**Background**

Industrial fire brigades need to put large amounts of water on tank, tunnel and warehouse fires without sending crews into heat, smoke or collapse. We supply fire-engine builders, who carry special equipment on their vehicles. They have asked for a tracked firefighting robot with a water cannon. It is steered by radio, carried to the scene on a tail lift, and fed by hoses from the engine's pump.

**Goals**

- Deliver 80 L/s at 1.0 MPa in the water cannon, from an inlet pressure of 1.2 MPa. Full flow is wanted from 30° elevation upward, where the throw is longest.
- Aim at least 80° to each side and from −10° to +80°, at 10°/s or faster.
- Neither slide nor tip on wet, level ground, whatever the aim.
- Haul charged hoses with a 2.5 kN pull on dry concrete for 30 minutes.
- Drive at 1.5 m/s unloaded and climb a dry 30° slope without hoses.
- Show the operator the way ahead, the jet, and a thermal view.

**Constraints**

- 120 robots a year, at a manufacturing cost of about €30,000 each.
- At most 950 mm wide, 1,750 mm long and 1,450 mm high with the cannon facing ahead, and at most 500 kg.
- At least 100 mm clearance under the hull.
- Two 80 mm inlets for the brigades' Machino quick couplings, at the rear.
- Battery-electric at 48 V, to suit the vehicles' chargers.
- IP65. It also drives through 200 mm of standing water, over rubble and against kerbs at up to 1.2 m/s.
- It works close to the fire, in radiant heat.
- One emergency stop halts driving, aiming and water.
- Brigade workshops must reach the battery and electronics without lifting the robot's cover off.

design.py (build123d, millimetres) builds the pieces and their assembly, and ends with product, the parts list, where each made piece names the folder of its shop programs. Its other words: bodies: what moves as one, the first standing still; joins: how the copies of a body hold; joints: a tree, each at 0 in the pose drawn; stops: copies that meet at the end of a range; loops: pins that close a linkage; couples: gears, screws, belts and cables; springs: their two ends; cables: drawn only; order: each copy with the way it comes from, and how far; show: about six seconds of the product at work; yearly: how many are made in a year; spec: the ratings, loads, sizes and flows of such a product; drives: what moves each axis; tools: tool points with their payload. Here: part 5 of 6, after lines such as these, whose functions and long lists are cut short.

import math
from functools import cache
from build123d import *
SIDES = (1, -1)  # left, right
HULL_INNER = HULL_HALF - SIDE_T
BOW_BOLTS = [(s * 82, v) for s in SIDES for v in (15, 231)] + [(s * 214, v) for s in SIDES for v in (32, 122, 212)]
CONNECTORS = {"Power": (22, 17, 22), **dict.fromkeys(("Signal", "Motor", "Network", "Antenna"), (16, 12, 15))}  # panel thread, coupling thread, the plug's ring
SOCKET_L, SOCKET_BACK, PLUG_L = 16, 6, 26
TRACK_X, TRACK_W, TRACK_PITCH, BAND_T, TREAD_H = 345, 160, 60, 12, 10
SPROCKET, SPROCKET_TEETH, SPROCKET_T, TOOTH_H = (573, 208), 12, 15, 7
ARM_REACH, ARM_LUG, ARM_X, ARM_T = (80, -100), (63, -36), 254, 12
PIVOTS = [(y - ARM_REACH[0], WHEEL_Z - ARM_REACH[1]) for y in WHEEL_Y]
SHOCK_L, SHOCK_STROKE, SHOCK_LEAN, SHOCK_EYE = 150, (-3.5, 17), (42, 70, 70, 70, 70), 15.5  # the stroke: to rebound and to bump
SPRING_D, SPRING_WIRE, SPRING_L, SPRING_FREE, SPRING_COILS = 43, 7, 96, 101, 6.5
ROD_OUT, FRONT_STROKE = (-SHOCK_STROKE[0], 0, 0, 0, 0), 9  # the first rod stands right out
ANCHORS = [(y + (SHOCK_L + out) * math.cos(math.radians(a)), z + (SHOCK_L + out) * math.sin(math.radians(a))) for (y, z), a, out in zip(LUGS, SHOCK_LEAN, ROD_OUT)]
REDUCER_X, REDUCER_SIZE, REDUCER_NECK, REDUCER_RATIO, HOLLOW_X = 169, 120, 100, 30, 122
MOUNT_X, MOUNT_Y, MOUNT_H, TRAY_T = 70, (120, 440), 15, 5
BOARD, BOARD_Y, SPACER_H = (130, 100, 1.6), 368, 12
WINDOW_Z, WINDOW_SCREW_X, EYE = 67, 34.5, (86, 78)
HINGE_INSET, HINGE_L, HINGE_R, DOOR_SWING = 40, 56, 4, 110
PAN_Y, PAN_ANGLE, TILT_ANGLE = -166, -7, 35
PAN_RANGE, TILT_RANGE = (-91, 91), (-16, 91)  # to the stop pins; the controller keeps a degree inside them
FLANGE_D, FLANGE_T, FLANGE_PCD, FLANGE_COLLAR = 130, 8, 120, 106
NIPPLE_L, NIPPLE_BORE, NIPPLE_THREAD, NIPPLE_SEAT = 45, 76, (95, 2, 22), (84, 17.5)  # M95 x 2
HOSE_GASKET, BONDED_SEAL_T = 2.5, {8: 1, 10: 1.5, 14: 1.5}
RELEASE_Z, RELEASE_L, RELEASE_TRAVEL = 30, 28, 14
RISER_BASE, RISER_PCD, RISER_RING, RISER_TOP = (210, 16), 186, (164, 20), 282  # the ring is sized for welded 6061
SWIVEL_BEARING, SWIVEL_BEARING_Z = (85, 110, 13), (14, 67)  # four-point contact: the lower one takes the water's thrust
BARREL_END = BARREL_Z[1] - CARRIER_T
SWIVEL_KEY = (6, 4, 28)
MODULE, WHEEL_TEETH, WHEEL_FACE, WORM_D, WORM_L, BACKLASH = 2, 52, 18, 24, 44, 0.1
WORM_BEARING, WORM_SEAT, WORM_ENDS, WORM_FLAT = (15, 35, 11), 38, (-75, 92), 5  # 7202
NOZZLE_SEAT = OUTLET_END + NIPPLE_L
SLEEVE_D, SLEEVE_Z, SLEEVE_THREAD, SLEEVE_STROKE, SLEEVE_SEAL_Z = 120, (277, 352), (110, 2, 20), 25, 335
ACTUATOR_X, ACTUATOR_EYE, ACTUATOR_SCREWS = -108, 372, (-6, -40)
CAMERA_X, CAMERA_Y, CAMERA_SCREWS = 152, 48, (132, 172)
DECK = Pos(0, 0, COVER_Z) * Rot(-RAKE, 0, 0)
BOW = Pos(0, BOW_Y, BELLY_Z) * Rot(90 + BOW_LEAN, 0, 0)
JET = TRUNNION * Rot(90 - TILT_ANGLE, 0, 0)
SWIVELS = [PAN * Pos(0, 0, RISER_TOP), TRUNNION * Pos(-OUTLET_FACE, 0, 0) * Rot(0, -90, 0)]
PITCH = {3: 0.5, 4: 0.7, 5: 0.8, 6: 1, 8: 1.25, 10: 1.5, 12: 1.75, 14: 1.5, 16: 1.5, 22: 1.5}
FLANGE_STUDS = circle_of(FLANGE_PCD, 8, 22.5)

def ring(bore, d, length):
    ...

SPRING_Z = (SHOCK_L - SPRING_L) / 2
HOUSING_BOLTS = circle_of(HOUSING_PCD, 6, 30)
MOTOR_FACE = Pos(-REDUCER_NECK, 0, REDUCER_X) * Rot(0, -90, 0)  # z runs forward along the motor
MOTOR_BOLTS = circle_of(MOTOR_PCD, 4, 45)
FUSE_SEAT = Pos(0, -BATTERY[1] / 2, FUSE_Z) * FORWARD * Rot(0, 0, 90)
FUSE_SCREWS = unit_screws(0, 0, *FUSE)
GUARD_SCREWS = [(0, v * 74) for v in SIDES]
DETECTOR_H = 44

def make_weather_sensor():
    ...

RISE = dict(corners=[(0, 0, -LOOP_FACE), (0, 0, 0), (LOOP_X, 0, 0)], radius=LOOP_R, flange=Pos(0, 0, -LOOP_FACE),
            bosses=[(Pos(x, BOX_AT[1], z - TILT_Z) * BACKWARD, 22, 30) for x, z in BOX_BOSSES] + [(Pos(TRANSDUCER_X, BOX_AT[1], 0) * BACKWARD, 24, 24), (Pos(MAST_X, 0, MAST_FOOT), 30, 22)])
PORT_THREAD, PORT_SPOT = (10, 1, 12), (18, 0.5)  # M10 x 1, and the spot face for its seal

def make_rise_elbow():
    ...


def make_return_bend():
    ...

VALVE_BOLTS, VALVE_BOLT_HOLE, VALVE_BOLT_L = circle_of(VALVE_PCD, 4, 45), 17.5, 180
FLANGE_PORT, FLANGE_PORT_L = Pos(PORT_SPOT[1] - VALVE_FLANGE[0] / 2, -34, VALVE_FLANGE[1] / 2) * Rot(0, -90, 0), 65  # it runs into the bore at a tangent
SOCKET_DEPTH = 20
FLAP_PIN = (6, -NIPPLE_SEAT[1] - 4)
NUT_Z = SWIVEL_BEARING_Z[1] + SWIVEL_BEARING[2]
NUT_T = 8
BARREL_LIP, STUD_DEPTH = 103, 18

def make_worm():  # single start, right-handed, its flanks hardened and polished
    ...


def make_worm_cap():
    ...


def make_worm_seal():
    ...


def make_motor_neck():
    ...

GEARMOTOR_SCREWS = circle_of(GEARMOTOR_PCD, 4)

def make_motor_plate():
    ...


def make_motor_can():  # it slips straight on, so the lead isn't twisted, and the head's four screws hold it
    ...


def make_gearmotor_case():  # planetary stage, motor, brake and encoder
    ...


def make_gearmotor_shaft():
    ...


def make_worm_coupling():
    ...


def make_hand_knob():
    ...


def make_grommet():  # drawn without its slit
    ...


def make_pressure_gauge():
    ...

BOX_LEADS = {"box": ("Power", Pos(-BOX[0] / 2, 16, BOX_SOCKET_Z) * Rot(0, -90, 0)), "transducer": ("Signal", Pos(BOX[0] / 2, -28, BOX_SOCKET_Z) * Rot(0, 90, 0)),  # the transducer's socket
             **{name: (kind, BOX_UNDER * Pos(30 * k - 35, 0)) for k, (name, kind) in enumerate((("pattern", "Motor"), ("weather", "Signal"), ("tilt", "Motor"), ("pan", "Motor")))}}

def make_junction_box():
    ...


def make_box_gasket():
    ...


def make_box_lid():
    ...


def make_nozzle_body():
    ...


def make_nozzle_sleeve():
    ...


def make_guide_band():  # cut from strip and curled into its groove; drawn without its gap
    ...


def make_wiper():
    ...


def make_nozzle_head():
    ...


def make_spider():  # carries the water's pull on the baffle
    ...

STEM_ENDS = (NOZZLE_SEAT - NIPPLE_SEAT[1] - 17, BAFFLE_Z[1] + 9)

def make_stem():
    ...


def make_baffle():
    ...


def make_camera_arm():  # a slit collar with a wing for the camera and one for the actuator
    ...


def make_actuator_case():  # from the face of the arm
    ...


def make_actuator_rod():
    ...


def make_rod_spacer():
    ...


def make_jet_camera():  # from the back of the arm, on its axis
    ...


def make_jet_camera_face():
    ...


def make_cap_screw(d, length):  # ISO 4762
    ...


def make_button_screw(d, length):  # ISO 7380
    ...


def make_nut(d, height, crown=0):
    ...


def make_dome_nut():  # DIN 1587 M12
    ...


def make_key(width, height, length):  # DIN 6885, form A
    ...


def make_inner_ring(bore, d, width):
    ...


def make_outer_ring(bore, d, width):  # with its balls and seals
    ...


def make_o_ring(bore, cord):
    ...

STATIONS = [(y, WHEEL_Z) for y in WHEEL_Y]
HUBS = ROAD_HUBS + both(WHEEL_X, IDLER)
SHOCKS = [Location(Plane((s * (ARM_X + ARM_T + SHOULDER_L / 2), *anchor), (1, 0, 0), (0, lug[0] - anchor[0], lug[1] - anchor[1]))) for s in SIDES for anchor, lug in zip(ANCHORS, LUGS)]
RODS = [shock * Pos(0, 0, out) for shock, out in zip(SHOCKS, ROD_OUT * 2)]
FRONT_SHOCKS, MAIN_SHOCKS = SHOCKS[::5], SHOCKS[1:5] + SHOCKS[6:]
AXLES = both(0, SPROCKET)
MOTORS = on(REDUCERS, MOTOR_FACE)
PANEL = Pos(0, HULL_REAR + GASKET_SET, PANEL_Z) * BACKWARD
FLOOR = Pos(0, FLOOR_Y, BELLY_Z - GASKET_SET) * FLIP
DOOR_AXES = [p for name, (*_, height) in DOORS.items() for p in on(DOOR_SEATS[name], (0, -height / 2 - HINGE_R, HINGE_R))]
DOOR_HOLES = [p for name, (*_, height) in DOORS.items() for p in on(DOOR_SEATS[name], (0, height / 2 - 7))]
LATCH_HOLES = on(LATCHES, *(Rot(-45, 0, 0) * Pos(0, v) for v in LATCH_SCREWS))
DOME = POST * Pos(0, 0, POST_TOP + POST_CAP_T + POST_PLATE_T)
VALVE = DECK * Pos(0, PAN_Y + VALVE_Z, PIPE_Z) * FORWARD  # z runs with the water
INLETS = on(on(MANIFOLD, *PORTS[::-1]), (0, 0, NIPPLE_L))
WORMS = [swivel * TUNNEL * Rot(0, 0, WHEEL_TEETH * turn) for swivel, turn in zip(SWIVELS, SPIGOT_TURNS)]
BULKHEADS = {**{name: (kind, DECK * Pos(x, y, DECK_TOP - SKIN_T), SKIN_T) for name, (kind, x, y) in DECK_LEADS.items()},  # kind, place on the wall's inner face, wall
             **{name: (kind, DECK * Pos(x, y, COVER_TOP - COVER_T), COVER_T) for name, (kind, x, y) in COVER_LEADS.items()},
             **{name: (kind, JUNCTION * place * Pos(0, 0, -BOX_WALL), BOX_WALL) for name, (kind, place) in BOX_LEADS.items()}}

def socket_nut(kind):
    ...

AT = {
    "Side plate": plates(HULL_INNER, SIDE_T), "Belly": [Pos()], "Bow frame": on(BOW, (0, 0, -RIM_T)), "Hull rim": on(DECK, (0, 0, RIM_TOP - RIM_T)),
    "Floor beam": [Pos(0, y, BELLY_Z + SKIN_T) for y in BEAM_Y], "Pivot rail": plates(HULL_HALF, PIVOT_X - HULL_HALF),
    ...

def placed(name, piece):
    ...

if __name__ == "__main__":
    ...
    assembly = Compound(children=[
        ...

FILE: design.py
        *placed("Swivel key", make_key(*SWIVEL_KEY)),  # Swivel key
        *placed("Worm", make_worm()),  # Worm
        *placed("Worm bearing inner", make_inner_ring(*WORM_BEARING)),  # Worm bearing inner
        *placed("Worm bearing outer", make_outer_ring(*WORM_BEARING)),  # Worm bearing outer
        *placed("Worm cap", make_worm_cap()),  # Worm cap
        *placed("Worm seal", make_worm_seal()),  # Worm seal
        *placed("Worm cap screw", make_cap_screw(4, 16)),  # Worm cap screw
        *placed("Hand knob", make_hand_knob()),  # Hand knob
        *placed("Knob screw", make_cap_screw(5, 12)),  # Knob screw
        *placed("Worm coupling", make_worm_coupling()),  # Worm coupling
        *placed("Motor neck", make_motor_neck()),  # Motor neck
        *placed("Neck screw", make_cap_screw(4, 30)),  # Neck screw
        *placed("Motor plate", make_motor_plate()),  # Motor plate
        *placed("Head screw", make_cap_screw(6, 30)),  # Head screw
        *placed("Gearmotor screw", make_cap_screw(5, 14)),  # Gearmotor screw
        *placed("Gearmotor case", make_gearmotor_case()),  # Gearmotor case
        *placed("Motor can", make_motor_can()),  # Motor can
        *placed("Gearmotor shaft", make_gearmotor_shaft()),  # Gearmotor shaft
        *placed("Grommet", make_grommet()),  # Grommet
        *placed("Can screw", make_button_screw(4, 6)),  # Can screw
        *placed("Rise elbow", make_rise_elbow()),  # Rise elbow
        *placed("Return bend", make_return_bend()),  # Return bend
        *placed("Pressure gauge", make_pressure_gauge()),  # Pressure gauge
        *placed("Weather sensor", make_weather_sensor()),  # Weather sensor
        *placed("Junction box", make_junction_box()),  # Junction box
        *placed("Box bolt seal", ring(8.7, 14, BONDED_SEAL_T[8])),  # Box bolt seal
        *placed("Box bolt", make_button_screw(8, 20)),  # Box bolt
        *placed("Box gasket", make_box_gasket()),  # Box gasket
        *placed("Box lid", make_box_lid()),  # Box lid
        *placed("Lid screw", make_button_screw(5, 16)),  # Lid screw
        *placed("Nozzle body", make_nozzle_body()),  # Nozzle body
        *placed("Nozzle sleeve", make_nozzle_sleeve()),  # Nozzle sleeve
        *placed("Guide band", make_guide_band()),  # Guide band
        *placed("Wiper", make_wiper()),  # Wiper
        *placed("Nozzle head", make_nozzle_head()),  # Nozzle head
        *placed("Stem", make_stem()),  # Stem
        *placed("Baffle", make_baffle()),  # Baffle
        *placed("Sleeve seal", make_o_ring(91, 3)),  # Sleeve seal
        *placed("Spider", make_spider()),  # Spider
        *placed("Stem nut", make_nut(12, 10.8, 14.4)),  # Stem nut
        *placed("Baffle nut", make_dome_nut()),  # Baffle nut
        *placed("Camera arm", make_camera_arm()),  # Camera arm
        *placed("Clamp screw", make_cap_screw(6, 25)),  # Clamp screw
        *placed("Actuator case", make_actuator_case()),  # Actuator case
        *placed("Actuator rod", make_actuator_rod()),  # Actuator rod
        *placed("Actuator screw", make_cap_screw(6, 25)),  # Actuator screw
        *placed("Rod spacer", make_rod_spacer()),  # Rod spacer
        *placed("Rod screw", make_cap_screw(8, 50)),  # Rod screw
        *placed("Jet camera", make_jet_camera()),  # Jet camera
        *placed("Jet camera face", make_jet_camera_face()),  # Jet camera face
        *placed("Camera screw", make_cap_screw(6, 25)),  # Camera screw
    ])


# ---------------------------------------------------------------- the product

STEEL, S355, C45, SHEET, STAINLESS, BEARING_STEEL = "mild steel S235", "structural steel S355", "steel C45", "steel DC01", "stainless steel 304", "bearing steel 100Cr6"
ALUMINIUM, SHEET_ALUMINIUM, CAST, EPDM, NYLON = "aluminium 6061-T6", "aluminium 5052-H32", "aluminium A356", "rubber EPDM", "PA6-GF30"
ORANGE, BLACK, GREY, ANODISED, GOLD, ZINC, PLASTIC = "#ea5519 paint", "#1b1c1e paint", "#34383c paint", "#202226 anodised aluminium", "#e3a92f anodised aluminium", "zinc steel", "black plastic"
CONTROL_VALVE = "stainless wafer ball control valve DN80 PN16 with three-stage anti-cavitation trim (FL 0.9) and modulating actuator 24 V 30 W 50 Nm, shuts without power, IP67"


def xyz(place, *point):
    return [round(v, 4) for v in (place * Pos(*point or (0, 0, 0))).position]


def way(place, direction=(0, 0, 1), length=1):
    return [round(v * length, 7) for v in ((place * Pos(*direction)).position - place.position).normalized()]


def thread(male, d, start, end, place=Pos(), pitch=None):
    return {"male": male, "d": d, "pitch": pitch or PITCH[d], "from": xyz(place, 0, 0, start), "to": xyz(place, 0, 0, end)}


def made(material, finish, *names):
    return {name: {"folder": name.lower().replace(" ", "_"), "material": material, "finish": finish} for name in names}


def bought(what, *names, **more):
    return {name: {"bought": what, **more} for name in names}


def connector(kind, what, rating, grams):
    panel, coupling, _ = CONNECTORS[kind]
    shell = {"material": "brass C360", "finish": "nickel", "grams": grams}
    return {**bought(f"{what} panel socket with pigtail, {rating}, rear-mounted M{panel} x 1.5, IP67", f"{kind} socket", **shell, threads=[thread(True, panel, SOCKET_L, 0), thread(False, coupling, SOCKET_L, SOCKET_L - 8, pitch=1)]),
            **bought(f"{what} lead plug, {rating}, IP67", f"{kind} plug", **shell, threads=[thread(True, coupling, 0, -7, pitch=1)])}


PIECES = {
    **made(STEEL, BLACK, "Belly", "Bow frame", "Floor beam", "Floor hatch", "Tray beam", "Frame boss", "Belly boss", "Slide boss", "Roller tower", "Jack lug", "Battery lug", "Bow plate", "Rear panel", "Post foot", "Post", "Post cap", "Dome plate", "Detector guard"),
    **made(S355, BLACK, "Side plate", "Pivot rail", "Hull rim", "Deck", "Pivot pin", "Shock stud", "Long skirt post", "Short skirt post", "Roller axle", "Swing arm", "Arm boss", "Wheel axle", "Idler slide", "Idler rib", "Shaft housing", "Monitor bridge"),
    **made(C45, ZINC, "Sprocket hub"),
    **made("alloy steel 42CrMo4", "blackened steel", "Drive shaft"),
    **made("alloy steel 42CrMo4", BLACK, "Front pin", "Idler axle"),
    **made("wear steel 450 HB", BLACK, "Sprocket"),
    **made(STEEL, ZINC, "Wheel spacer", "Roller spacer", "Bearing spacer", "Shaft washer", "Battery strap"),
    **made(EPDM, "black rubber", "Battery pad", "Box gasket"),
    **made("foam", "black rubber", "Bow gasket", "Deck gasket", "Floor gasket", "Panel gasket"),
    **made(ALUMINIUM, ANODISED, "Road wheel", "Idler", "Top roller", "Junction box", "Box lid", "Nozzle body", "Nozzle sleeve", "Nozzle head", "Camera arm", "Rod spacer"),
    **made(ALUMINIUM, "#6d747a anodised aluminium", "Baffle"),
    **made("spring steel", BLACK, "Coil spring", "Front spring"),
    **made(SHEET_ALUMINIUM, "#f1f0ea paint", "Skirt"),
    **made(SHEET_ALUMINIUM, BLACK, "Hub cap"),
    **made(SHEET_ALUMINIUM, "aluminium", "Tray", "Label plate"),
    **made(SHEET_ALUMINIUM, "#f4f4f0 paint", "Rating plate"),
    **made(SHEET_ALUMINIUM, ORANGE, "Pipe saddle"),
    **made("acetal (POM)", PLASTIC, "Battery rail"),
    **made("FR4", "green plastic", "Control board"),
    **made(SHEET, ORANGE, "Nose", "Hood", "Waist", "Rear shell", "Front wall", "Hood seat", "Nose gusset", "Cover rib", "Scoop cheek", "Tail", "Tail sill", "Waist door", "Rear door", "Hatch half"),
    **made(STEEL, ORANGE, "Tail frame", "Antenna bracket"),
    **made("PA12", ORANGE, "Left lamp pocket", "Right lamp pocket"),
    **made(CAST, ORANGE, "Elbow", "Rise elbow", "Return bend", "Manifold", "Barrel"),
    **made(ALUMINIUM, ORANGE, "Feed pipe", "Valve flange", "Nipple", "Riser base", "Riser", "Riser ring", "Seal carrier", "Worm cap", "Motor neck", "Motor plate", "Motor can"),
    **made(STAINLESS, ORANGE, "Spigot"),
    **made(STAINLESS, STAINLESS, "Spider", "Stem", "Pivot sleeve", "Thrust washer"),
    **made("stainless steel 420", STAINLESS, "Worm"),
    **made("phosphor bronze", "bronze", "Swivel nut"),
    **bought("throated worm wheel, module 2, 52 teeth, for a worm of 24, bored 85 and keyed", "Worm wheel", material="phosphor bronze", finish="bronze"),
    **bought("ISO4017 M8x16", "Bow bolt", "Deck bolt", "Battery screw"),
    **bought("ISO4017 M8x12", "Strap screw"),
    **bought("ISO4017 M8x25", "Bridge bolt", "Riser bolt"),
    **bought("ISO4017 M10x20", "Pivot screw", "Axle screw"),
    **bought("ISO4017 M10x30", "Sprocket bolt"),
    **bought("ISO4017 M12x40", "Slide bolt"),
    **bought("ISO4017 M12x100", "Jack screw"),
    **bought("ISO4017 M12x30", "Shaft screw"),
    **bought("ISO4762 M8x35", "Housing screw"),
    **bought("ISO4762 M8x25", "Motor screw"),
    **bought("ISO4762 M6x12", "Roller screw", "Dome plate screw", "Tray screw"),
    **bought("ISO4762 M4x10", "Unit screw", "Fuse screw"),
    **bought("ISO4762 M4x8", "Detector screw"),
    **bought("ISO4762 M3x6", "Board screw"),
    **bought("ISO4762 M5x12", "Dome screw", "Knob screw"),
    **bought("ISO4762 M5x14", "Gearmotor screw"),
    **bought("ISO4762 M4x16", "Worm cap screw"),
    **bought("ISO4762 M4x30", "Neck screw"),
    **bought("ISO4762 M6x20", "Rail screw"),
    **bought("ISO4762 M6x30", "Head screw"),
    **bought("ISO4762 M6x25", "Clamp screw", "Actuator screw", "Camera screw"),
    **bought("ISO4762 M8x50", "Rod screw"),
    **bought("ISO7380 M8x20", "Box bolt"),
    **bought("ISO7380 M5x8", "Tail screw"),
    **bought("ISO7380 M5x12", "Hub cap screw"),
    **bought("ISO7380 M5x16", "Lid screw"),
    **bought("ISO7380 M6x12", "Skirt screw", "Cover screw", "Panel screw", "Floor screw"),
    **bought("ISO7380 M4x6", "Door screw", "Latch screw", "Hatch screw", "Can screw"),
    **bought("ISO7380 M4x12", "Keeper screw"),
    **bought("ISO7380 M4x10", "Guard screw"),
    **bought("ISO7380 M4x8", "Range sensor screw", "Sill screw"),
    **bought("ISO7380 M4x20", "Pocket screw"),
    **bought("stud DIN 976 M5 x 35, class 10.9, zinc flake", "Long stud", "Ring stud", material="alloy steel 42CrMo4", finish=ZINC, threads=[thread(True, 5, 0, -35)]),
    **bought("stud DIN 976 M5 x 22, class 10.9, zinc flake", "Short stud", material="alloy steel 42CrMo4", finish=ZINC, threads=[thread(True, 5, 0, -22)]),
    **bought("serrated flange nut DIN 6923 M5, class 10, zinc flake", "Flange nut", material="bolt steel 23MnB4", finish=ZINC, threads=[thread(False, 5, 0, 5)]),  # 6 kN on each stud; water and recoil ask 4
    **bought("ISO10511 M4", "Pocket nut", "Distributor nut"),
    **bought("ISO7040 M8", "Stud nut"),
    **bought("CLINCH M4", "Clinch nut"),
    **bought("weld nut DIN 929 M6", "Weld nut", material=STEEL, finish=BLACK, threads=[thread(False, 6, 5, -0.75)]),
    **bought("weld stud ISO 13918 M8 x 16", "Deck stud", material=STEEL, threads=[thread(True, 8, 16, 1)]),
    **bought("weld stud ISO 13918 M4 x 10", "Distributor stud", material=STEEL, threads=[thread(True, 4, 10, 1)]),
    **bought("gland lock nut M16 x 1.5", "Gland nut", "Socket nut", material="brass C360", finish="nickel", threads=[thread(False, 16, 0, 3)]),
    **bought("bonded seal 8.7 x 14 x 1, steel and NBR", "Housing screw seal", "Box bolt seal", material=STEEL, finish=ZINC),
    **bought("bonded seal 14.7 x 21 x 1.5, stainless and NBR", "Port seal", material=STAINLESS, finish=STAINLESS),
    **bought("bonded seal 10.7 x 16 x 1.5, stainless and NBR", "Tapping seal", material=STAINLESS, finish=STAINLESS),
    **bought("male Machino hose coupling 80 with release ring, M95 x 2", "Coupling", material=ALUMINIUM, finish=GOLD, threads=[thread(False, NIPPLE_THREAD[0], -SOCKET_DEPTH, -3, pitch=NIPPLE_THREAD[1])]),
    **bought("male Machino hose coupling 80 with release ring, M95 x 2", "Release ring", material=ALUMINIUM, finish=GOLD),
    **bought("ISO7040 M12", "Stem nut", material=STAINLESS, finish=STAINLESS),
    **bought("ISO4035 M12", "Jack nut"),
    **bought("ISO4035 M16x1.5", "Lamp nut", "Spray nut", "Roof nut"),
    **bought("DIN1587 M12", "Baffle nut", material=STAINLESS, finish=STAINLESS),
    **bought("slit rubber cable bush 22 x 18", "Cable bush", material=EPDM, finish="black rubber"),
    **bought("lock nut M22 x 1.5", "Panel nut", "Camera nut", "Power nut", material="brass C360", finish="nickel", threads=[thread(False, 22, 0, 5)]),
    **bought("ISO7089 M12", "Slide washer"),
    **bought("ISO7089 M16", "Valve washer"),
    **bought(f"ISO4017 M16x{VALVE_BOLT_L}", "Valve bolt"),
    **bought("ISO7040 M16", "Valve nut"),
    **bought("large washer ISO 7093 M10", "Pivot washer", "Axle washer", material=STEEL, finish=ZINC),
    **bought("large washer ISO 7093 M6", "Roller washer", material=STEEL, finish=ZINC),
    **bought("circlip DIN 472 80 x 2.5", "Housing circlip", material="spring steel", finish="blackened steel", flexible=True),
    **bought("shim washer DIN 988 25 x 35 x 2", "Thrust shim", material=STEEL, finish=ZINC),
    **bought("flanged bronze bush 40 x 44 x 14 with grease grooves", "Pivot bush", material="phosphor bronze", finish="bronze"),
    **bought("grease nipple DIN 71412 A M6", "Pivot nipple", "Barrel nipple", material=STAINLESS, finish=STAINLESS, threads=[thread(True, 6, 0, -4.5)]),
    **bought("ORING 48x2.65", "Pivot seal"),
    **bought("shoulder screw ISO 7379 12 x 16 M10", "Upper shock screw", "Lower shock screw", material="alloy steel 42CrMo4", finish=ZINC, threads=[thread(True, 10, 0, -16)]),
    **bought("hydraulic shock absorber 150 mm with bump buffer", "Shock body", material=STEEL, finish=BLACK, grams=260),
    **bought("hydraulic shock absorber 150 mm with bump buffer", "Shock rod", material=STEEL, finish="chrome", grams=140),
    **bought("hydraulic shock absorber 150 mm with bump buffer", "Spring retainer", material=STEEL, finish=BLACK, grams=35),
    **bought("hydraulic shock absorber 150 mm with bump buffer", "Bump buffer", material="rubber NR", finish="black rubber", grams=7),
    **bought("hydraulic shock absorber 150 mm with bump buffer", "Front buffer", material="rubber NR", finish="black rubber", grams=13),
    **bought("BEARING 6005", "Wheel bearing inner", "Wheel bearing outer"),
    **bought("BEARING 6002", "Roller bearing inner", "Roller bearing outer"),
    **bought("angular contact ball bearing 7202 B-2RS 15 x 35 x 11", "Worm bearing inner", material=BEARING_STEEL, grams=15),
    **bought("angular contact ball bearing 7202 B-2RS 15 x 35 x 11", "Worm bearing outer", material=BEARING_STEEL, grams=30),
    **bought("double-lip shaft seal 12 x 22 x 5", "Worm seal", material="rubber NBR", finish="black rubber", grams=4),
    **bought("compression limiter for M6, 10 long", "Rail sleeve", material=STAINLESS, finish=STAINLESS),
    **bought("hardened dowel pin 10 x 24, 0.03 oversize, stainless", "Dog", material="stainless steel 420", finish=STAINLESS),
    **bought("hardened dowel pin 6 x 24, 0.03 oversize, stainless", "Stop pin", material="stainless steel 420", finish=STAINLESS),
    **bought("ball bearing 6208-2RS 40 x 80 x 18", "Drive bearing inner", material=BEARING_STEEL, grams=130),
    **bought("ball bearing 6208-2RS 40 x 80 x 18", "Drive bearing outer", material=BEARING_STEEL, grams=240),
    **bought("sealed four-point contact bearing 85 x 110 x 13, static 28 kN radial and 60 kN axial", "Swivel bearing inner", material=BEARING_STEEL, grams=105),
    **bought("sealed four-point contact bearing 85 x 110 x 13, static 28 kN radial and 60 kN axial", "Swivel bearing outer", material=BEARING_STEEL, grams=165),
    **bought("rubber track 160 x 60 x 53 with steel cords and cores, flame-retardant", "Track", material="rubber NR", finish="#26272a rubber", grams=27000),
    **bought("ORING 120x2", "Housing seal"),
    **bought("ORING 100x3", "Valve seal"),
    **bought("ORING 86x3", "Face seal"),
    **bought("ORING 82x3", "Swivel seal"),
    **bought("ORING 91x3", "Sleeve seal"),
    **bought("PTFE guide strip 10 x 2 with bevelled edges", "Guide band", material="PTFE", flexible=True, finish="#6b5638 plastic"),
    **bought("wiper ring 96 x 102 x 4", "Wiper", material="rubber NBR", finish="black rubber"),
    **bought("double-lip shaft seal 40 x 62 x 8", "Shaft seal", material="rubber NBR", finish="black rubber", grams=28),
    **bought("parallel key DIN 6885 A 10 x 8 x 40", "Drive key", material=C45),
    **bought("low parallel key DIN 6885-3 A 6 x 4 x 28", "Swivel key", material=STAINLESS),
    **bought("right-angle hypoid reducer 30:1, 300 Nm, hollow shaft 35", "Reducer case", material=CAST, finish="#8d9298 paint", grams=7600, threads=[thread(False, 8, 0, -20, Pos(*p, HULL_INNER)) for p in HOUSING_BOLTS] + [thread(False, 8, 0, -14, MOTOR_FACE * Pos(*p)) for p in MOTOR_BOLTS]),
    **bought("right-angle hypoid reducer 30:1, 300 Nm, hollow shaft 35", "Reducer output", material=C45, grams=850),
    **bought("right-angle hypoid reducer 30:1, 300 Nm, hollow shaft 35", "Reducer input", material=C45, grams=380),
    **bought("brushless motor 48 V 2000 W at 3000 rpm, 4500 rpm at most, with Hall sensors, encoder and spring-applied brake 24 V", "Drive stator", material=ALUMINIUM, finish=BLACK, grams=6900),
    **bought("brushless motor 48 V 2000 W at 3000 rpm, 4500 rpm at most, with Hall sensors, encoder and spring-applied brake 24 V", "Drive rotor", material=C45, grams=2700),
    **bought("LiFePO4 battery 48 V 80 Ah with handle, protection board, thermistor, 250 A pack fuse and 30 A charge fuse", "Battery", material=STEEL, finish="#27508f paint", grams=42000,
             threads=[thread(False, 4, 0, -8, FUSE_SEAT * Pos(*p)) for p in FUSE_SCREWS]),
    **bought("rubber mount 20 x 15 M6", "Rubber mount", material="rubber NR", finish="black rubber", grams=14, threads=[thread(True, 6, 0, -10), thread(False, 6, MOUNT_H, MOUNT_H - 9)]),
    **bought("brushless motor driver 48 V 100 A with CAN, brake output and fan", "Traction driver", material=ALUMINIUM, finish="aluminium", grams=1100),
    **bought("DC contactor 48 V 200 A with precharge, coil 24 V", "Contactor", material=NYLON, finish=PLASTIC, grams=430),
    **bought("fuse box with clip-on lid, 175 A main fuse and 25 A branch fuse", "Main fuse", material=NYLON, finish="#b3261e plastic", grams=130),
    **bought("eight-channel electronic circuit breaker 24 V with two inputs, 1 to 16 A a channel, trips in 1 ms, set and reset over CAN", "Breaker", material=NYLON, finish=PLASTIC, grams=240),
    **bought("covered bus bar 250 A with four studs", "Minus bar", material=NYLON, finish=PLASTIC, grams=140),
    **bought("DC converter 48 V to 24 V 30 A, current-limited, with enable input", "Converter", material=ALUMINIUM, finish="aluminium", grams=700),
    **bought("network radio 24 V 35 W with 4G, CAN gateway and four-port PoE switch", "Radio", material=ALUMINIUM, finish=ANODISED, grams=560),
    **bought("safety relay 24 V 30 A, two force-guided contacts in series", "Stop relay", material=NYLON, finish="#e0b81e plastic", grams=190),
    **bought("two-axis inclinometer 24 V 1 W with CAN", "Inclinometer", material=ALUMINIUM, finish=ANODISED, grams=70),
    **bought("membrane vent M16 x 1.5 with relief valve, IP68", "Hull vent", material=ALUMINIUM, finish="nickel", grams=20, threads=[thread(True, 16, 0, -10)]),
    **bought("CAN distribution box 24 V, IP67, 12 fused ports", "Distributor", material=NYLON, finish=PLASTIC, grams=300),
    **bought("hexagon spacer M3 x 12", "Board spacer", material="brass C360", finish="brass", grams=2, threads=[thread(True, 3, 0, -4), thread(False, 3, SPACER_H, SPACER_H - 7)]),
    **connector("Power", "M17 six-pole power", "20 A", 45),
    **connector("Signal", "M12 A-coded five-pole", "4 A", 18),
    **connector("Motor", "M12 hybrid motor", "12 A and six signals", 18),
    **connector("Network", "M12 D-coded Ethernet", "PoE", 18),
    **connector("Antenna", "TNC coaxial", "50 ohm", 18),
    **bought("emergency stop button 22 mm, 2 NC, IP67", "Stop button", material=NYLON, finish="#c8202a plastic", grams=70, threads=[thread(True, 22, 0, -42)]),
    **bought("key switch 22 mm, IP67", "Key switch", material=NYLON, finish=PLASTIC, grams=70, threads=[thread(True, 22, 0, -42)]),
    **bought("charging socket 48 V 20 A with cap, IP67", "Charge socket", material=ALUMINIUM, finish="nickel", grams=60, threads=[thread(True, 22, 0, -30)]),
    **bought("battery gauge 48 V, IP67", "Battery gauge", material=NYLON, finish=PLASTIC, grams=35, threads=[thread(True, 22, 0, -24)]),
    **bought("four-pin service connector M16, IP67", "Tail plug", material=ALUMINIUM, finish="nickel", grams=30, threads=[thread(True, 16, 0, -14)]),
    **bought("flanged accessory socket with cap and chain, IP67", "Tail socket", material=ALUMINIUM, finish="nickel", grams=55, threads=[thread(True, 16, 0, -16)]),
    **bought("glass-fibre rod antenna with bulkhead plug", "Antenna", material=NYLON, finish=PLASTIC, grams=240, threads=[thread(True, 16, 0, -14)]),
    **bought("4G rod antenna with bulkhead plug", "Short antenna", material=NYLON, finish=PLASTIC, grams=90, threads=[thread(True, 16, 0, -14)]),
    **bought("4G diversity whip antenna with bulkhead plug", "Whip antenna", material=NYLON, finish=PLASTIC, grams=25, threads=[thread(True, 16, 0, -14)]),
    **bought("weld-on hinge 56 mm with 110 degree stop", "Hinge foot", "Hinge leaf", material=STEEL, finish="#d9b9a6 paint", grams=14),
    **bought("toggle latch with keeper", "Latch", material=STAINLESS, finish="chrome", grams=45),
    **bought("toggle latch with keeper", "Latch keeper", material=STAINLESS, finish="chrome", grams=6),
    **bought("LED headlight 24 V 10 W, IP68", "Headlight", material=ALUMINIUM, finish="chrome", grams=120, threads=[thread(True, 16, 0, -16)]),
    **bought("LED headlight 24 V 10 W, IP68", "Headlight lens", material="PC", finish="#f3f3ee plastic", grams=8),
    **bought("laser range sensor 24 V 2 W, IP67", "Range sensor", material=ALUMINIUM, finish=ANODISED, grams=320, threads=[thread(False, 4, 0, 6.5, Pos(s * WINDOW_SCREW_X, 0, 0)) for s in SIDES]),
    **bought("driving camera with Ethernet, PoE 3 W, IP68", "Driving camera", material=ALUMINIUM, finish=ANODISED, grams=70, threads=[thread(True, 22, 0, -40)]),
    **bought("driving camera with Ethernet, PoE 3 W, IP68", "Camera glass", material="PC", finish="#e6e9ee plastic", grams=2),
    **bought("water curtain nozzle 4 L/min, bulkhead M16 x 1.5 for 8 mm hose", "Spray head", material=STAINLESS, finish=STAINLESS, grams=45, threads=[thread(True, 16, 0, -24)]),
    **bought("LED beacon 24 V 6 W, IP67", "Beacon base", material=NYLON, finish=PLASTIC, grams=260, threads=[thread(True, 16, 0, -14)]),
    **bought("LED beacon 24 V 6 W, IP67", "Beacon lens", material="PC", finish="#2b3f9e plastic", grams=90),
    **bought("pan and tilt dome camera with thermal imager, each axis on a geared stepper motor, 24 V 20 W, Ethernet, IP66", "Dome base", material=ALUMINIUM, finish=GREY, grams=1100),
    **bought("pan and tilt dome camera with thermal imager, each axis on a geared stepper motor, 24 V 20 W, Ethernet, IP66", "Dome yoke", material=ALUMINIUM, finish=GREY, grams=900),
    **bought("pan and tilt dome camera with thermal imager, each axis on a geared stepper motor, 24 V 20 W, Ethernet, IP66", "Dome head", material=ALUMINIUM, finish=GREY, grams=800),
    **bought("pan and tilt dome camera with thermal imager, each axis on a geared stepper motor, 24 V 20 W, Ethernet, IP66", "Dome lens", material="PC", finish="#9a958a plastic", grams=10),
    **bought("multi-gas detector 24 V 3 W", "Gas detector", material=ALUMINIUM, finish=PLASTIC, grams=600, threads=[thread(False, 4, DETECTOR_H, DETECTOR_H - 10, Pos(*p)) for p in GUARD_SCREWS]),
    **bought("automatic ball drain cock M14 x 1.5 with hose barb, shuts above 0.3 bar", "Drain cock", material="brass CW617N", finish="brass", grams=60, threads=[thread(True, 14, 0, -12)]),
    **bought("automatic ball drain cock M10 x 1 with hose barb, shuts above 0.3 bar", "Monitor drain", material="brass CW617N", finish="brass", grams=50, threads=[thread(True, 10, 0, -9, pitch=PORT_THREAD[1])]),
    **bought("flat hose gasket 93 x 84 x 3", "Hose gasket", material=EPDM, finish="black rubber"),
    **bought(CONTROL_VALVE, "Valve body", material=STAINLESS, finish=STAINLESS, grams=8300),
    **bought(CONTROL_VALVE, "Valve ball", material=STAINLESS, finish=STAINLESS, grams=2000),
    **bought("two-channel safety pressure transducer 24 V, 0 to 2.5 MPa, with CAN, M10 x 1, IP67", "Pressure transducer", material=STAINLESS, finish=STAINLESS, grams=90, threads=[thread(True, 10, 0, -9, pitch=PORT_THREAD[1])]),
    **bought("solenoid valve 24 V 8 W with strainer and five hose outlets, M10 x 1, IP67", "Spray valve", material="brass CW617N", finish="brass", grams=420, threads=[thread(True, 10, 0, -9, pitch=PORT_THREAD[1])]),
    **bought("dual-plate check valve insert DN80", "Check valve seat", material=STAINLESS, finish=STAINLESS, grams=380),
    **bought("dual-plate check valve insert DN80", "Check valve flap", material=STAINLESS, finish=STAINLESS, grams=40),
    **bought("lobed hand knob 63 mm", "Hand knob", material=NYLON, finish=PLASTIC, grams=60),
    **bought("Oldham coupling 25 x 30, D-bores 12", "Worm coupling", material=ALUMINIUM, finish="aluminium", grams=32),
    **bought("planetary gear motor 24 V 60 W 27:1 with multi-turn absolute encoder, spring-applied brake 24 V 0.1 Nm with push-pin release, and a lead with M12 plug, IP67", "Gearmotor case", material=STEEL, finish=ZINC, grams=1450, threads=[thread(False, 5, 0, 10, Pos(*p)) for p in GEARMOTOR_SCREWS]),
    **bought("planetary gear motor 24 V 60 W 27:1 with multi-turn absolute encoder, spring-applied brake 24 V 0.1 Nm with push-pin release, and a lead with M12 plug, IP67", "Gearmotor shaft", material=C45, finish=C45, grams=60),
    **bought("slit sealing grommet for 6 mm cable, hole 17", "Grommet", material=EPDM, finish="black rubber"),
    **bought("pressure gauge 63 mm 0 to 2.5 MPa, M14 x 1.5", "Pressure gauge", material=STAINLESS, finish=STAINLESS, grams=210, threads=[thread(True, 14, 0, -12)]),
    **bought("ultrasonic weather sensor 24 V 1 W on its mast", "Weather sensor", material=ALUMINIUM, finish=PLASTIC, grams=420, threads=[thread(True, 16, 0, -14)]),
    **bought("linear actuator 24 V 30 W 800 N, stroke 25, with potentiometer, IP67", "Actuator case", material=ALUMINIUM, finish="aluminium", grams=680, threads=[thread(False, 6, 0, 14, Pos(0, y)) for y in ACTUATOR_SCREWS]),
    **bought("linear actuator 24 V 30 W 800 N, stroke 25, with potentiometer, IP67", "Actuator rod", material=STAINLESS, finish="chrome", grams=110),
    **bought("bullet camera with sun shield and Ethernet, PoE 6 W, IP67", "Jet camera", material=ALUMINIUM, finish="#f0f0ec paint", grams=620, threads=[thread(False, 6, 0, -14, Pos(x - CAMERA_X, -CAMERA_Y)) for x in CAMERA_SCREWS]),
    **bought("bullet camera with sun shield and Ethernet, PoE 6 W, IP67", "Jet camera face", material="PC", finish="#14181f plastic", grams=15),
}
for name, threads in {
    "Nipple": [thread(True, NIPPLE_THREAD[0], NIPPLE_L, NIPPLE_L - NIPPLE_THREAD[2], pitch=NIPPLE_THREAD[1])],
    "Nozzle body": [thread(False, NIPPLE_THREAD[0], NOZZLE_SEAT - SOCKET_DEPTH, NOZZLE_SEAT - 3, pitch=NIPPLE_THREAD[1])],
    "Nozzle sleeve": [thread(True, SLEEVE_THREAD[0], SLEEVE_Z[1], SLEEVE_Z[1] - SLEEVE_THREAD[2] + 4, pitch=SLEEVE_THREAD[1])],
    "Nozzle head": [thread(False, SLEEVE_THREAD[0], SLEEVE_Z[1] - SLEEVE_THREAD[2], SLEEVE_Z[1], pitch=SLEEVE_THREAD[1])],
    "Spigot": [thread(True, SWIVEL_BEARING[0], NUT_Z + NUT_T, NUT_Z - 1, pitch=1.5), *(thread(False, 5, 0, FLANGE_T, Pos(*p)) for p in FLANGE_STUDS)],
    "Barrel": [thread(False, 5, BARREL_END, BARREL_END - STUD_DEPTH, Pos(*p)) for p in FLANGE_STUDS],
    "Riser base": [thread(False, 5, 0, RISER_BASE[1], Pos(*p)) for p in FLANGE_STUDS],
    "Valve flange": [thread(False, PORT_THREAD[0], 0, -PORT_THREAD[2], FLANGE_PORT, PORT_THREAD[1])],
    "Rise elbow": [thread(False, PORT_THREAD[0], 0, -PORT_THREAD[2], RISE["bosses"][2][0], PORT_THREAD[1])],
    "Stem": [thread(True, 12, STEM_ENDS[0], STEM_ENDS[0] + 20), thread(True, 12, STEM_ENDS[1], STEM_ENDS[1] - 16)],
    "Swivel nut": [thread(False, SWIVEL_BEARING[0], 0, NUT_T, pitch=1.5)],
}.items():
    PIECES[name]["threads"] = threads


def every(*names):
    return [f"{name}-{k + 1}" for name in names for k in range(len(AT[name]))]


def share(k, count, *names):
    """The k-th of so many equal shares of these pieces' copies."""
    return [copy for name in names for copy in every(name)[k * len(AT[name]) // count:(k + 1) * len(AT[name]) // count]]


def place_of(copy):
    name, _, number = copy.rpartition("-")
    return AT[name][int(number) - 1]


def connectors(leads):
    """The copies of the sockets, of their nuts and of the plugs where these leads pass a wall."""
    lists = []
    for piece in ("{} socket".format, socket_nut, "{} plug".format):
        names = [piece(kind) for kind, *_ in BULKHEADS.values()]
        lists.append([f"{name}-{names[:k + 1].count(name)}" for k, (name, lead) in enumerate(zip(names, BULKHEADS)) if lead in leads])
    return lists


BODIES, JOINTS, COUPLES, LOOPS, STOPS, SPRINGS, DRIVEN, JOINS = {"frame": []}, [], [], [], [], [], [], []


def joint(name, kind, parent, copies, place, axis=(0, 0, 1), **more):
    BODIES[name] = copies
    JOINTS.append({"name": name, "type": kind, "on": parent, "moves": name, "at": xyz(place), "axis": way(place, axis), **more})


def join(kind, firsts, seconds):
    """Joins two lists in step; the shorter one's copies each take several of the longer."""
    count = max(len(firsts), len(seconds))
    JOINS.extend([firsts[k * len(firsts) // count], seconds[k * len(seconds) // count], kind] for k in range(count))


def arm_travel(station):
    """Degrees from rest to the shock absorber's rebound stop, and to its bump buffer."""
    pivot, anchor, lever = PIVOTS[station], ANCHORS[station], math.hypot(*ARM_LUG)
    base = math.dist(pivot, anchor)
    opening = lambda length: math.degrees(math.acos((lever ** 2 + base ** 2 - length ** 2) / (2 * lever * base)))
    rest = SHOCK_L + ROD_OUT[station]
    return [round(opening(rest) - opening(rest - stroke), 2) for stroke in (SHOCK_STROKE if station else (0, FRONT_STROKE))]


def springing(k):
    """The spring and the buffer of the k-th shock absorber."""
    side, station = divmod(k, len(STATIONS))
    return share(k - side - 1, len(MAIN_SHOCKS), "Coil spring", "Bump buffer") if station else share(side, 2, "Front spring", "Front buffer")


def wheel_copies(k):
    return [(every("Road wheel") + every("Idler"))[k], *share(k, len(HUBS), "Wheel bearing outer", "Hub cap", "Hub cap screw")]

for i, side in enumerate(("left", "right")):
    sprocket, track = f"{side} sprocket", f"Track-{i + 1}"
    joint(sprocket, "hinge", "frame", share(i, 2, "Drive shaft", "Drive bearing inner", "Drive key", "Sprocket hub", "Sprocket", "Sprocket bolt", "Shaft washer", "Shaft screw", "Reducer output"), Pos(SIDES[i] * TRACK_X, *SPROCKET), (1, 0, 0))
    joint(f"{side} rotor", "hinge", "frame", share(i, 2, "Drive rotor", "Reducer input"), MOTORS[i])
    COUPLES.append({"follows": f"{side} rotor", "drive": sprocket, "ratio": REDUCER_RATIO * SIDES[i], "between": share(i, 2, "Reducer input", "Reducer output"), "unit": True})
    DRIVEN.append({"joint": sprocket, "by": share(i, 2, "Drive stator", "Drive rotor"), "rated": 172, "peak": 275, "speed": 900, "brake": True})  # both pull 3.0 kN up to 1.2 m/s, and 4.8 kN at 75 A each; 1.8 m/s running light
    wheels = [(f"{side} idler", "frame", wheel_copies(12 + i)), (f"{side} approach wheel", "frame", wheel_copies(10 + i))]
    wheels += [(f"{side} roller {n + 1}", "frame", share(2 * i + n, 4, "Top roller", "Roller bearing outer")) for n in range(2)]
    for n in range(len(STATIONS)):
        k, arm, shock, rod = 5 * i + n, f"{side} arm {n + 1}", f"{side} shock {n + 1}", f"{side} shock rod {n + 1}"
        joint(arm, "hinge", "frame", share(k, 10, "Swing arm", "Arm boss", "Pivot bush", "Pivot nipple", "Pivot seal", "Wheel axle", "Lower shock screw") + share(k, len(HUBS), "Wheel bearing inner", "Wheel spacer", "Axle washer", "Axle screw"),
              AT["Swing arm"][k], range=arm_travel(n))
        spring, rubber = springing(k)
        joint(shock, "hinge", "frame", [*share(k, 10, "Shock body"), spring], SHOCKS[k], (1, 0, 0))
        joint(rod, "slide", shock, [*share(k, 10, "Shock rod", "Spring retainer"), rubber], SHOCKS[k])
        LOOPS.append({"between": [rod, arm], "at": xyz(RODS[k], 0, 0, SHOCK_L), "axis": [1, 0, 0]})
        STOPS += [{"joint": arm, "at": end, "between": [copy, f"Shock body-{k + 1}"]} for end, copy in zip(arm_travel(n), (f"Shock rod-{k + 1}", rubber))]
        SPRINGS.append({"copy": spring, "from": [shock, xyz(SHOCKS[k], 0, 0, SPRING_Z)], "to": [rod, xyz(RODS[k], 0, 0, SPRING_Z + SPRING_L)]})
        wheels.append((f"{side} wheel {n + 1}", arm, wheel_copies(k)))
    for name, parent, copies in wheels:
        joint(name, "hinge", parent, copies, Pos(place_of(copies[0]).position), (1, 0, 0))
        COUPLES.append({"follows": name, "drive": sprocket, "between": [copies[0], f"Sprocket-{i + 1}"], "belt": track})

BARREL_SIDE = ("Barrel", "Dog", "Barrel nipple", "Worm seal", "Swivel bearing outer", "Seal carrier", "Swivel seal", "Worm bearing outer", "Worm cap", "Worm cap screw", "Motor neck", "Neck screw", "Motor plate", "Head screw", "Gearmotor screw", "Gearmotor case", "Motor can", "Grommet", "Can screw")
ON_LOOP = ("Rise elbow", "Return bend", "Pressure gauge", "Pressure transducer", "Weather sensor", "Junction box", "Box bolt seal", "Box bolt", "Box gasket", "Box lid", "Lid screw")
ON_JET = ("Nozzle body", "Stem", "Baffle", "Sleeve seal", "Spider", "Stem nut", "Baffle nut", "Camera arm", "Clamp screw", "Actuator case", "Actuator screw", "Jet camera", "Jet camera face", "Camera screw")
joint("pan", "hinge", "frame", every(*BARREL_SIDE, *ON_LOOP) + share(1, 2, "Control board", "Board spacer", "Board screw") + every("Long stud")[:16] + every("Flange nut")[:16] + every("Face seal")[:2] + ["Port seal-2", "Tapping seal-3"] + sum(connectors(BOX_LEADS), []),
      SWIVELS[0], range=[a - PAN_ANGLE for a in PAN_RANGE])
joint("tilt", "hinge", "pan", every(*ON_JET, "Short stud") + share(1, 2, "Spigot", "Swivel bearing inner", "Worm wheel", "Swivel key", "Swivel nut", "Stop pin", "Elbow") + share(4, 5, "Flange nut", "Face seal") + share(2, 3, "Nipple", "Hose gasket"),
      SWIVELS[1], range=[a - TILT_ANGLE for a in TILT_RANGE])
joint("pattern", "slide", "tilt", every("Nozzle sleeve", "Guide band", "Wiper", "Nozzle head", "Actuator rod", "Rod spacer", "Rod screw"), JET * Pos(0, 0, SLEEVE_Z[0]), range=[0, SLEEVE_STROKE])
STOPS += [{"joint": "pattern", "at": end, "between": every("Actuator rod", "Actuator case")} for end in (0, SLEEVE_STROKE)]
DRIVEN.append({"joint": "pattern", "by": every("Actuator case", "Actuator rod"), "rated": 800, "peak": 1200, "speed": 6, "brake": True})
for i, axis in enumerate(("pan", "tilt")):
    joint(f"{axis} worm", "hinge", "pan", share(i, 2, "Worm", "Worm bearing inner", "Hand knob", "Knob screw", "Worm coupling", "Gearmotor shaft"), WORMS[i])
    COUPLES.append({"follows": f"{axis} worm", "drive": axis, "ratio": -WHEEL_TEETH * SIDES[i], "between": share(i, 2, "Worm", "Worm wheel")})
    STOPS += [{"joint": axis, "at": end - (PAN_ANGLE, TILT_ANGLE)[i], "between": [f"Dog-{i + 1}", pin]} for end, pin in zip((PAN_RANGE, TILT_RANGE)[i], share(i, 2, "Stop pin"))]
    DRIVEN.append({"joint": axis, "by": share(i, 2, "Gearmotor case", "Gearmotor shaft"), "rated": 80, "peak": 160, "speed": 12, "brake": True})
joint("valve", "hinge", "frame", every("Valve ball"), VALVE, (1, 0, 0), range=[0, 90])
DRIVEN.append({"joint": "valve", "by": every("Valve body", "Valve ball"), "rated": 50, "peak": 70, "speed": 15})
joint("camera pan", "hinge", "frame", every("Dome yoke"), DOME)
joint("camera tilt", "hinge", "camera pan", every("Dome head", "Dome lens"), AT["Dome head"][0], (-1, 0, 0), range=[-90, 90])
DRIVEN += [{"joint": "camera pan", "by": every("Dome base", "Dome yoke"), "rated": 1, "peak": 2, "speed": 60}, {"joint": "camera tilt", "by": every("Dome yoke", "Dome head"), "rated": 1, "peak": 2, "speed": 40}]
for k, flap in enumerate(AT["Check valve flap"]):
    joint(f"check flap {k + 1}", "hinge", "frame", [f"Check valve flap-{k + 1}"], flap * Pos(FLAP_PIN[0], 0, -2), (0, 1, 0), range=[0, 85], holds_by="load")
for k, inlet in enumerate(INLETS):
    joint(f"release ring {k + 1}", "slide", "frame", [f"Release ring-{k + 1}"], inlet, range=[0, RELEASE_TRAVEL], holds_by="hand")
    STOPS += [{"joint": f"release ring {k + 1}", "at": end, "between": share(k, 2, "Release ring", "Coupling")} for end in (0, RELEASE_TRAVEL)]
for k, plate in enumerate(every("Waist door", "Rear door")):
    name, undone = f"door {k + 1}", 7 * 360
    joint(f"{name} screw", "screw", "frame", [f"Door screw-{k + 1}"], DOOR_HOLES[k], pitch=PITCH[4], range=[0, undone], comes_out=True)
    joint(name, "hinge", "frame", [plate, *share(k, 4, "Hinge leaf"), *every("Rating plate") * (plate == "Rear door-1")], DOOR_AXES[k], (1, 0, 0), range=[0, DOOR_SWING], after={f"{name} screw": undone})
    STOPS += [{"joint": name, "at": 0, "between": [plate, every("Waist", "Rear shell")[k // 2]]}, {"joint": name, "at": DOOR_SWING, "between": share(2 * k, 8, "Hinge leaf", "Hinge foot")}]

# Fillet welds of the hull
for name in ("Belly", "Bow frame", "Hull rim", "Pivot rail", "Pivot pin", "Front pin", "Shock stud", "Long skirt post", "Roller tower", "Jack lug", "Slide boss"):
    join("weld", every(name), every("Side plate"))
for name in ("Pivot pin", "Front pin", "Shock stud"):
    join("weld", every(name), every("Pivot rail"))
join("weld", every("Bow frame", "Hull rim", "Floor beam", "Belly boss"), every("Belly"))
BOW_BOSSES, RIM_BOSSES = every("Frame boss")[:len(BOW_BOLTS)], every("Frame boss")[len(BOW_BOLTS):]
join("weld", BOW_BOSSES, every("Bow frame"))
join("weld", RIM_BOSSES, every("Hull rim"))
join("weld", every("Tray beam"), every("Floor hatch"))
join("weld", every("Battery lug"), ["Floor beam-3"])
join("weld", every("Deck"), every("Weld nut", "Deck stud", "Distributor stud"))
join("weld", every("Bow frame"), every("Hull rim"))
join("weld", every("Roller axle"), every("Roller tower"))
join("weld", every("Short skirt post"), every("Roller tower")[1::2])
join("weld", every("Arm boss", "Wheel axle"), every("Swing arm") * 2)
join("weld", every("Idler axle", "Idler rib"), every("Idler slide") * 2)
join("weld", every("Idler rib"), every("Idler axle"))
join("weld", every("Post foot", "Post cap"), every("Post"))
# TIG seams of the cover, ground flush
join("weld", every("Front wall", "Nose gusset"), every("Nose"))
join("weld", every("Front wall", "Waist"), ["Cover rib-1"])
join("weld", every("Hood seat"), every("Front wall"))
join("weld", every("Waist", "Rear shell"), ["Cover rib-2"])
join("weld", every("Tail frame", "Scoop cheek", "Antenna bracket"), every("Rear shell"))
join("weld", every("Hinge foot"), every("Waist", "Rear shell"))
join("weld", every("Hinge leaf"), every("Waist door", "Rear door"))
SHELL_NUTS, HOOD_NUTS = every("Clinch nut")[:-len(LATCH_HOLES)], every("Clinch nut")[-len(LATCH_HOLES):]
join("press", SHELL_NUTS, ["Waist-1", "Rear shell-1", "Waist-1", "Waist-1", *every("Front wall")])
join("press", HOOD_NUTS, every("Hood"))
join("glue", every("Rating plate"), ["Rear door-1"])
join("glue", every("Label plate"), every("Rear panel"))
# TIG seams of the waterway
join("weld", ["Valve flange-2", *every("Manifold", "Pipe saddle")], every("Feed pipe"))
join("weld", ["Valve flange-1"], ["Elbow-1"])
join("weld", every("Nipple"), ["Manifold-1", "Manifold-1", "Elbow-2"])
join("weld", every("Riser base", "Riser ring"), every("Riser"))
join("weld", every("Rise elbow"), every("Return bend"))
join("press", every("Pivot bush"), every("Arm boss"))
join("press", every("Wheel bearing outer"), every("Road wheel", "Idler"))  # N7, against shoulders
join("press", every("Roller bearing outer"), every("Top roller"))
join("press", every("Drive bearing inner"), every("Drive shaft"))
join("press", every("Shaft seal"), every("Shaft housing"))
join("press", every("Worm bearing inner"), every("Worm"))
join("press", every("Worm seal"), every("Worm cap"))
join("press", every("Dog"), every("Barrel"))
join("press", every("Stop pin"), every("Spigot"))
join("press", every("Cable bush"), every("Dome plate", "Post"))
join("glue", every("Battery pad"), every("Battery strap"))
join("clamp", every("Camera arm"), every("Nozzle body"))
# Screws, studs and threaded rings without a locking nut go in with thread locker, and the worm housings' flat joints with liquid gasket; neither is listed


def put(copies, travel, direction=(0, 0, 1), frame=None, **more):
    """Steps that bring copies in along an axis of their own, or of a frame; those that come the same way share a step."""
    ways = {}
    for copy in every(copies) if isinstance(copies, str) else copies:
        ways.setdefault(tuple(way(frame or place_of(copy), direction)), []).append(copy)
    return [{"put": same, "from": list(heading), "travel": travel, **more} for heading, same in ways.items()]


def sideways(name, travel):
    return [{"put": share(i, 2, name), "from": [s, 0, 0], "travel": travel} for i, s in enumerate(SIDES)]


def unit(copies, travel, direction=(0, 0, 1)):
    return [{"put": copies, "from": way(place_of(copies[0]), direction), "travel": travel}]


def bearings(role, indices, travel, direction=(0, 0, 1)):
    return [step for k in indices for step in unit([f"{role} bearing inner-{k + 1}", f"{role} bearing outer-{k + 1}"], travel, direction)]


def steered(copies, frame, *moves):
    """One step along several straight moves in a frame, from its place outward."""
    return [{"put": copies, "path": [way(frame, move, Vector(move).length) for move in moves]}]


def group(name, first, *steps):
    return [{"group": name, "steps": [{"put": first}, *(step for some in steps for step in some)]}]


def join_in(name, frame, direction, travel):
    return [{"put": [f"@{name}"], "from": way(frame, direction), "travel": travel}]


WORLD, BACK = Pos(), (0, 0, -1)


def socket_steps(leads):
    sockets, nuts, _ = connectors(leads)
    return put(sockets, 20, BACK) + put(nuts, 20)


def plug_steps(leads):
    return put(connectors(leads)[2], 12)


def hull_steps():
    return [{"put": every("Belly")}, *put("Belly boss", 30, BACK), *put("Floor beam", 200), *put("Battery lug", 60, frame=WORLD), *sideways("Side plate", 60), *put("Slide boss", 30, BACK),
            *group("bow frame", every("Bow frame"), put(BOW_BOSSES, 30, BACK)), *join_in("bow frame", BOW, (0, 0, 1), 150),
            *group("rim", every("Hull rim"), put(RIM_BOSSES, 30, BACK)), *join_in("rim", DECK, (0, 0, 1), 100),
            *sideways("Pivot rail", 30), *sideways("Roller tower", 60), *sideways("Jack lug", 60),
            *(step for name in ("Pivot pin", "Front pin", "Shock stud", "Long skirt post", "Short skirt post", "Roller axle") for step in put(name, 170))]


def drive_steps(i):
    one, frame = lambda *names: share(i, 2, *names), AXLES[i]
    return [*group(f"drive unit {i + 1}", one("Reducer case", "Reducer output", "Reducer input"), unit(one("Drive stator", "Drive rotor"), 60), put(one("Motor screw"), 240)),
            *steered([f"@drive unit {i + 1}"], frame, (0, 0, -40), (-60, 0, 0) if i == 0 else (60, 0, 0), (0, 300, 0)),
            *group(f"shaft {i + 1}", one("Drive shaft"), bearings("Drive", [2 * i], 140, BACK), put(one("Bearing spacer"), 130), bearings("Drive", [2 * i + 1], 100), put(one("Drive key")[:1], 20)),
            *group(f"cartridge {i + 1}", one("Shaft housing"), put(one("Shaft seal"), 100, BACK), put(one("Housing seal"), 20, BACK), join_in(f"shaft {i + 1}", frame, BACK, 160), put(one("Housing circlip"), 130, BACK)),
            *join_in(f"cartridge {i + 1}", frame, (0, 0, 1), 300), *put(one("Housing screw seal"), 200), *put(one("Housing screw"), 200)]


def sprocket_steps():
    return put(every("Drive key")[1::2], 30) + [step for name in ("Sprocket hub", "Sprocket", "Sprocket bolt", "Shaft washer", "Shaft screw") for step in put(name, 110)]


def inside_steps():
    return [*put("Battery rail", 250), *put("Rail sleeve", 250), *put("Rail screw", 250), *group("strap", every("Battery strap"), put("Battery pad", 200, BACK)), *join_in("strap", WORLD, (0, 0, 1), 260), *put("Strap screw", 260),
            *put("Battery", 700, (0, -1, 0)), *put("Battery screw", 160), *put("Main fuse", 120), *put("Fuse screw", 120),
            *group("tray", every("Tray"), *(put(name, 30) for name in ("Traction driver", "Contactor", "Breaker", "Minus bar", "Converter", "Radio", "Stop relay", "Inclinometer")), put("Unit screw", 70),
                   *(put(share(0, 2, name), 70) for name in ("Board spacer", "Control board", "Board screw"))),
            *group("floor hatch", every("Floor hatch"), put("Tray beam", 20), put("Rubber mount", 20), join_in("tray", WORLD, (0, 0, 1), 20), put("Tray screw", 80)),
            *put("Floor gasket", 20), *join_in("floor hatch", FLOOR, (0, 0, 1), 110), *put("Floor screw", 20), *put("Panel gasket", 60),
            *group("rear panel", every("Rear panel"), *(put(name, 50) for name in ("Label plate", "Stop button", "Key switch", "Charge socket", "Battery gauge", "Panel nut"))),
            *join_in("rear panel", PANEL, (0, 0, 1), 90), *put("Panel screw", 60)]


def suspension_steps():
    steps = put("Pivot sleeve", 170)
    for k in range(10):
        one = lambda *names: share(k, 10, *names)
        steps += group(f"arm {k + 1}", one("Swing arm"), put(one("Arm boss"), 60), put(one("Wheel axle"), 30), *(put(one(name), 30) for name in ("Pivot bush", "Pivot nipple")),
                       put(one("Pivot seal")[:1], 10, BACK), put(one("Pivot seal")[1:], 10))
        steps += join_in(f"arm {k + 1}", AT["Arm boss"][k], (0, 0, 1), 200)
        spring, rubber = springing(k)
        steps += group(f"shock {k + 1}", [*one("Shock body", "Shock rod"), rubber], put([spring], 150), put(one("Spring retainer"), 40, (0, -1, 0)))
        steps += join_in(f"shock {k + 1}", AT["Arm boss"][k], (0, 0, 1), 170)
    for i in range(2):
        steps += group(f"tensioner {i + 1}", share(i, 2, "Idler slide"), put(share(i, 2, "Idler axle"), 30), put(share(i, 2, "Idler rib"), 30, (0, 1, 0))) + join_in(f"tensioner {i + 1}", AXLES[i], (0, 0, 1), 200)
    for name in ("Thrust washer", "Pivot washer", "Pivot screw", "Thrust shim", "Upper shock screw", "Lower shock screw", "Slide washer", "Slide bolt"):
        steps += put(name, 190)
    return steps + put("Jack nut", 20) + put("Jack screw", 75)


def wheel_steps():
    steps = []
    for role, hubs, spacer in (("Wheel", every("Road wheel", "Idler"), "Wheel spacer"), ("Roller", every("Top roller"), "Roller spacer")):
        for k, hub in enumerate(hubs):
            steps += group(hub.lower(), [hub], bearings(role, [2 * k], 30, BACK), put([f"{spacer}-{k + 1}"], 100), bearings(role, [2 * k + 1], 50))
            steps += join_in(hub.lower(), place_of(hub), (0, 0, 1), 140)
    for name in ("Axle washer", "Axle screw", "Roller washer", "Roller screw", "Hub cap", "Hub cap screw"):
        steps += put(name, 70)
    steps += [{"put": [track], "in_place": "wound"} for track in every("Track")]  # endless, and levered on with the idler drawn back
    return steps + sideways("Skirt", 30) + put("Skirt screw", 30)


def nuts_on(k):
    """The nuts of one flange; each leaves its stud, then goes out from under the bend, and the foot's past the valve flange."""
    return [step for copy, (x, y) in zip(share(k, 5, "Flange nut"), FLANGE_STUDS) for step in steered([copy], place_of(copy), (0, 0, 7.5), (x / 3, y / 3, 0), *[(math.copysign(60, x), 0, 0)] * (k == 2))]


def valve_fastenings(name, travel):
    """Each comes in from the side, beside the pipe."""
    return [step for copy, (x, _) in zip(every(name), VALVE_BOLTS * 2) for step in steered([copy], place_of(copy), (0, 0, travel), (math.copysign(50, x), 0, 0))]


def pipe_steps():
    """Feed, valve, bridge and riser are bolted together and proof-tested on the bench, where the nuts under the bridge lie open."""
    inlets = [step for k in range(2) for step in unit([f"Check valve seat-{k + 1}", *share(k, 2, "Check valve flap")], 30) + put([f"Hose gasket-{k + 1}"], 20)]
    return [*group("feed", every("Feed pipe"), put("Pipe saddle", 80, (0, 1, 0)), put(["Valve flange-2"], 30, BACK), put("Manifold", 30), put(every("Nipple")[:2], 30), put(["Port seal-1"], 20), put("Drain cock", 20), inlets),
            *group("foot", ["Elbow-1"], put(["Valve flange-1"], 30, BACK)),
            *group("riser", every("Riser base"), put("Riser", 20), put("Riser ring", 20), put(share(2, 3, "Long stud"), 30), put(["Face seal-3"], 20)),
            *group("valve", every("Valve body", "Valve ball"), put("Valve seal", 20)),
            *group("waterway", every("Monitor bridge"), join_in("riser", DECK, (0, 0, 1), 40), put("Riser bolt", 140), join_in("foot", DECK, BACK, 200), nuts_on(2),
                   join_in("valve", VALVE, BACK, 60), join_in("feed", VALVE, BACK, 60), valve_fastenings("Valve washer", 5), valve_fastenings("Valve bolt", VALVE_BOLT_L + 5), valve_fastenings("Valve nut", 26),
                   put(every("Tapping seal")[:2], 20), put("Monitor drain", 20), put("Spray valve", 20)),
            *join_in("waterway", DECK, (0, 0, 1), 100), *put(every("Stud nut")[4:], 160), *put("Bridge bolt", 200),
            *group("post", every("Post foot"), put("Post", 20), put("Post cap", 20), put(["Cable bush-2"], 20)), *join_in("post", DECK, (0, 0, 1), 200), *put(every("Stud nut")[:4], 30)]
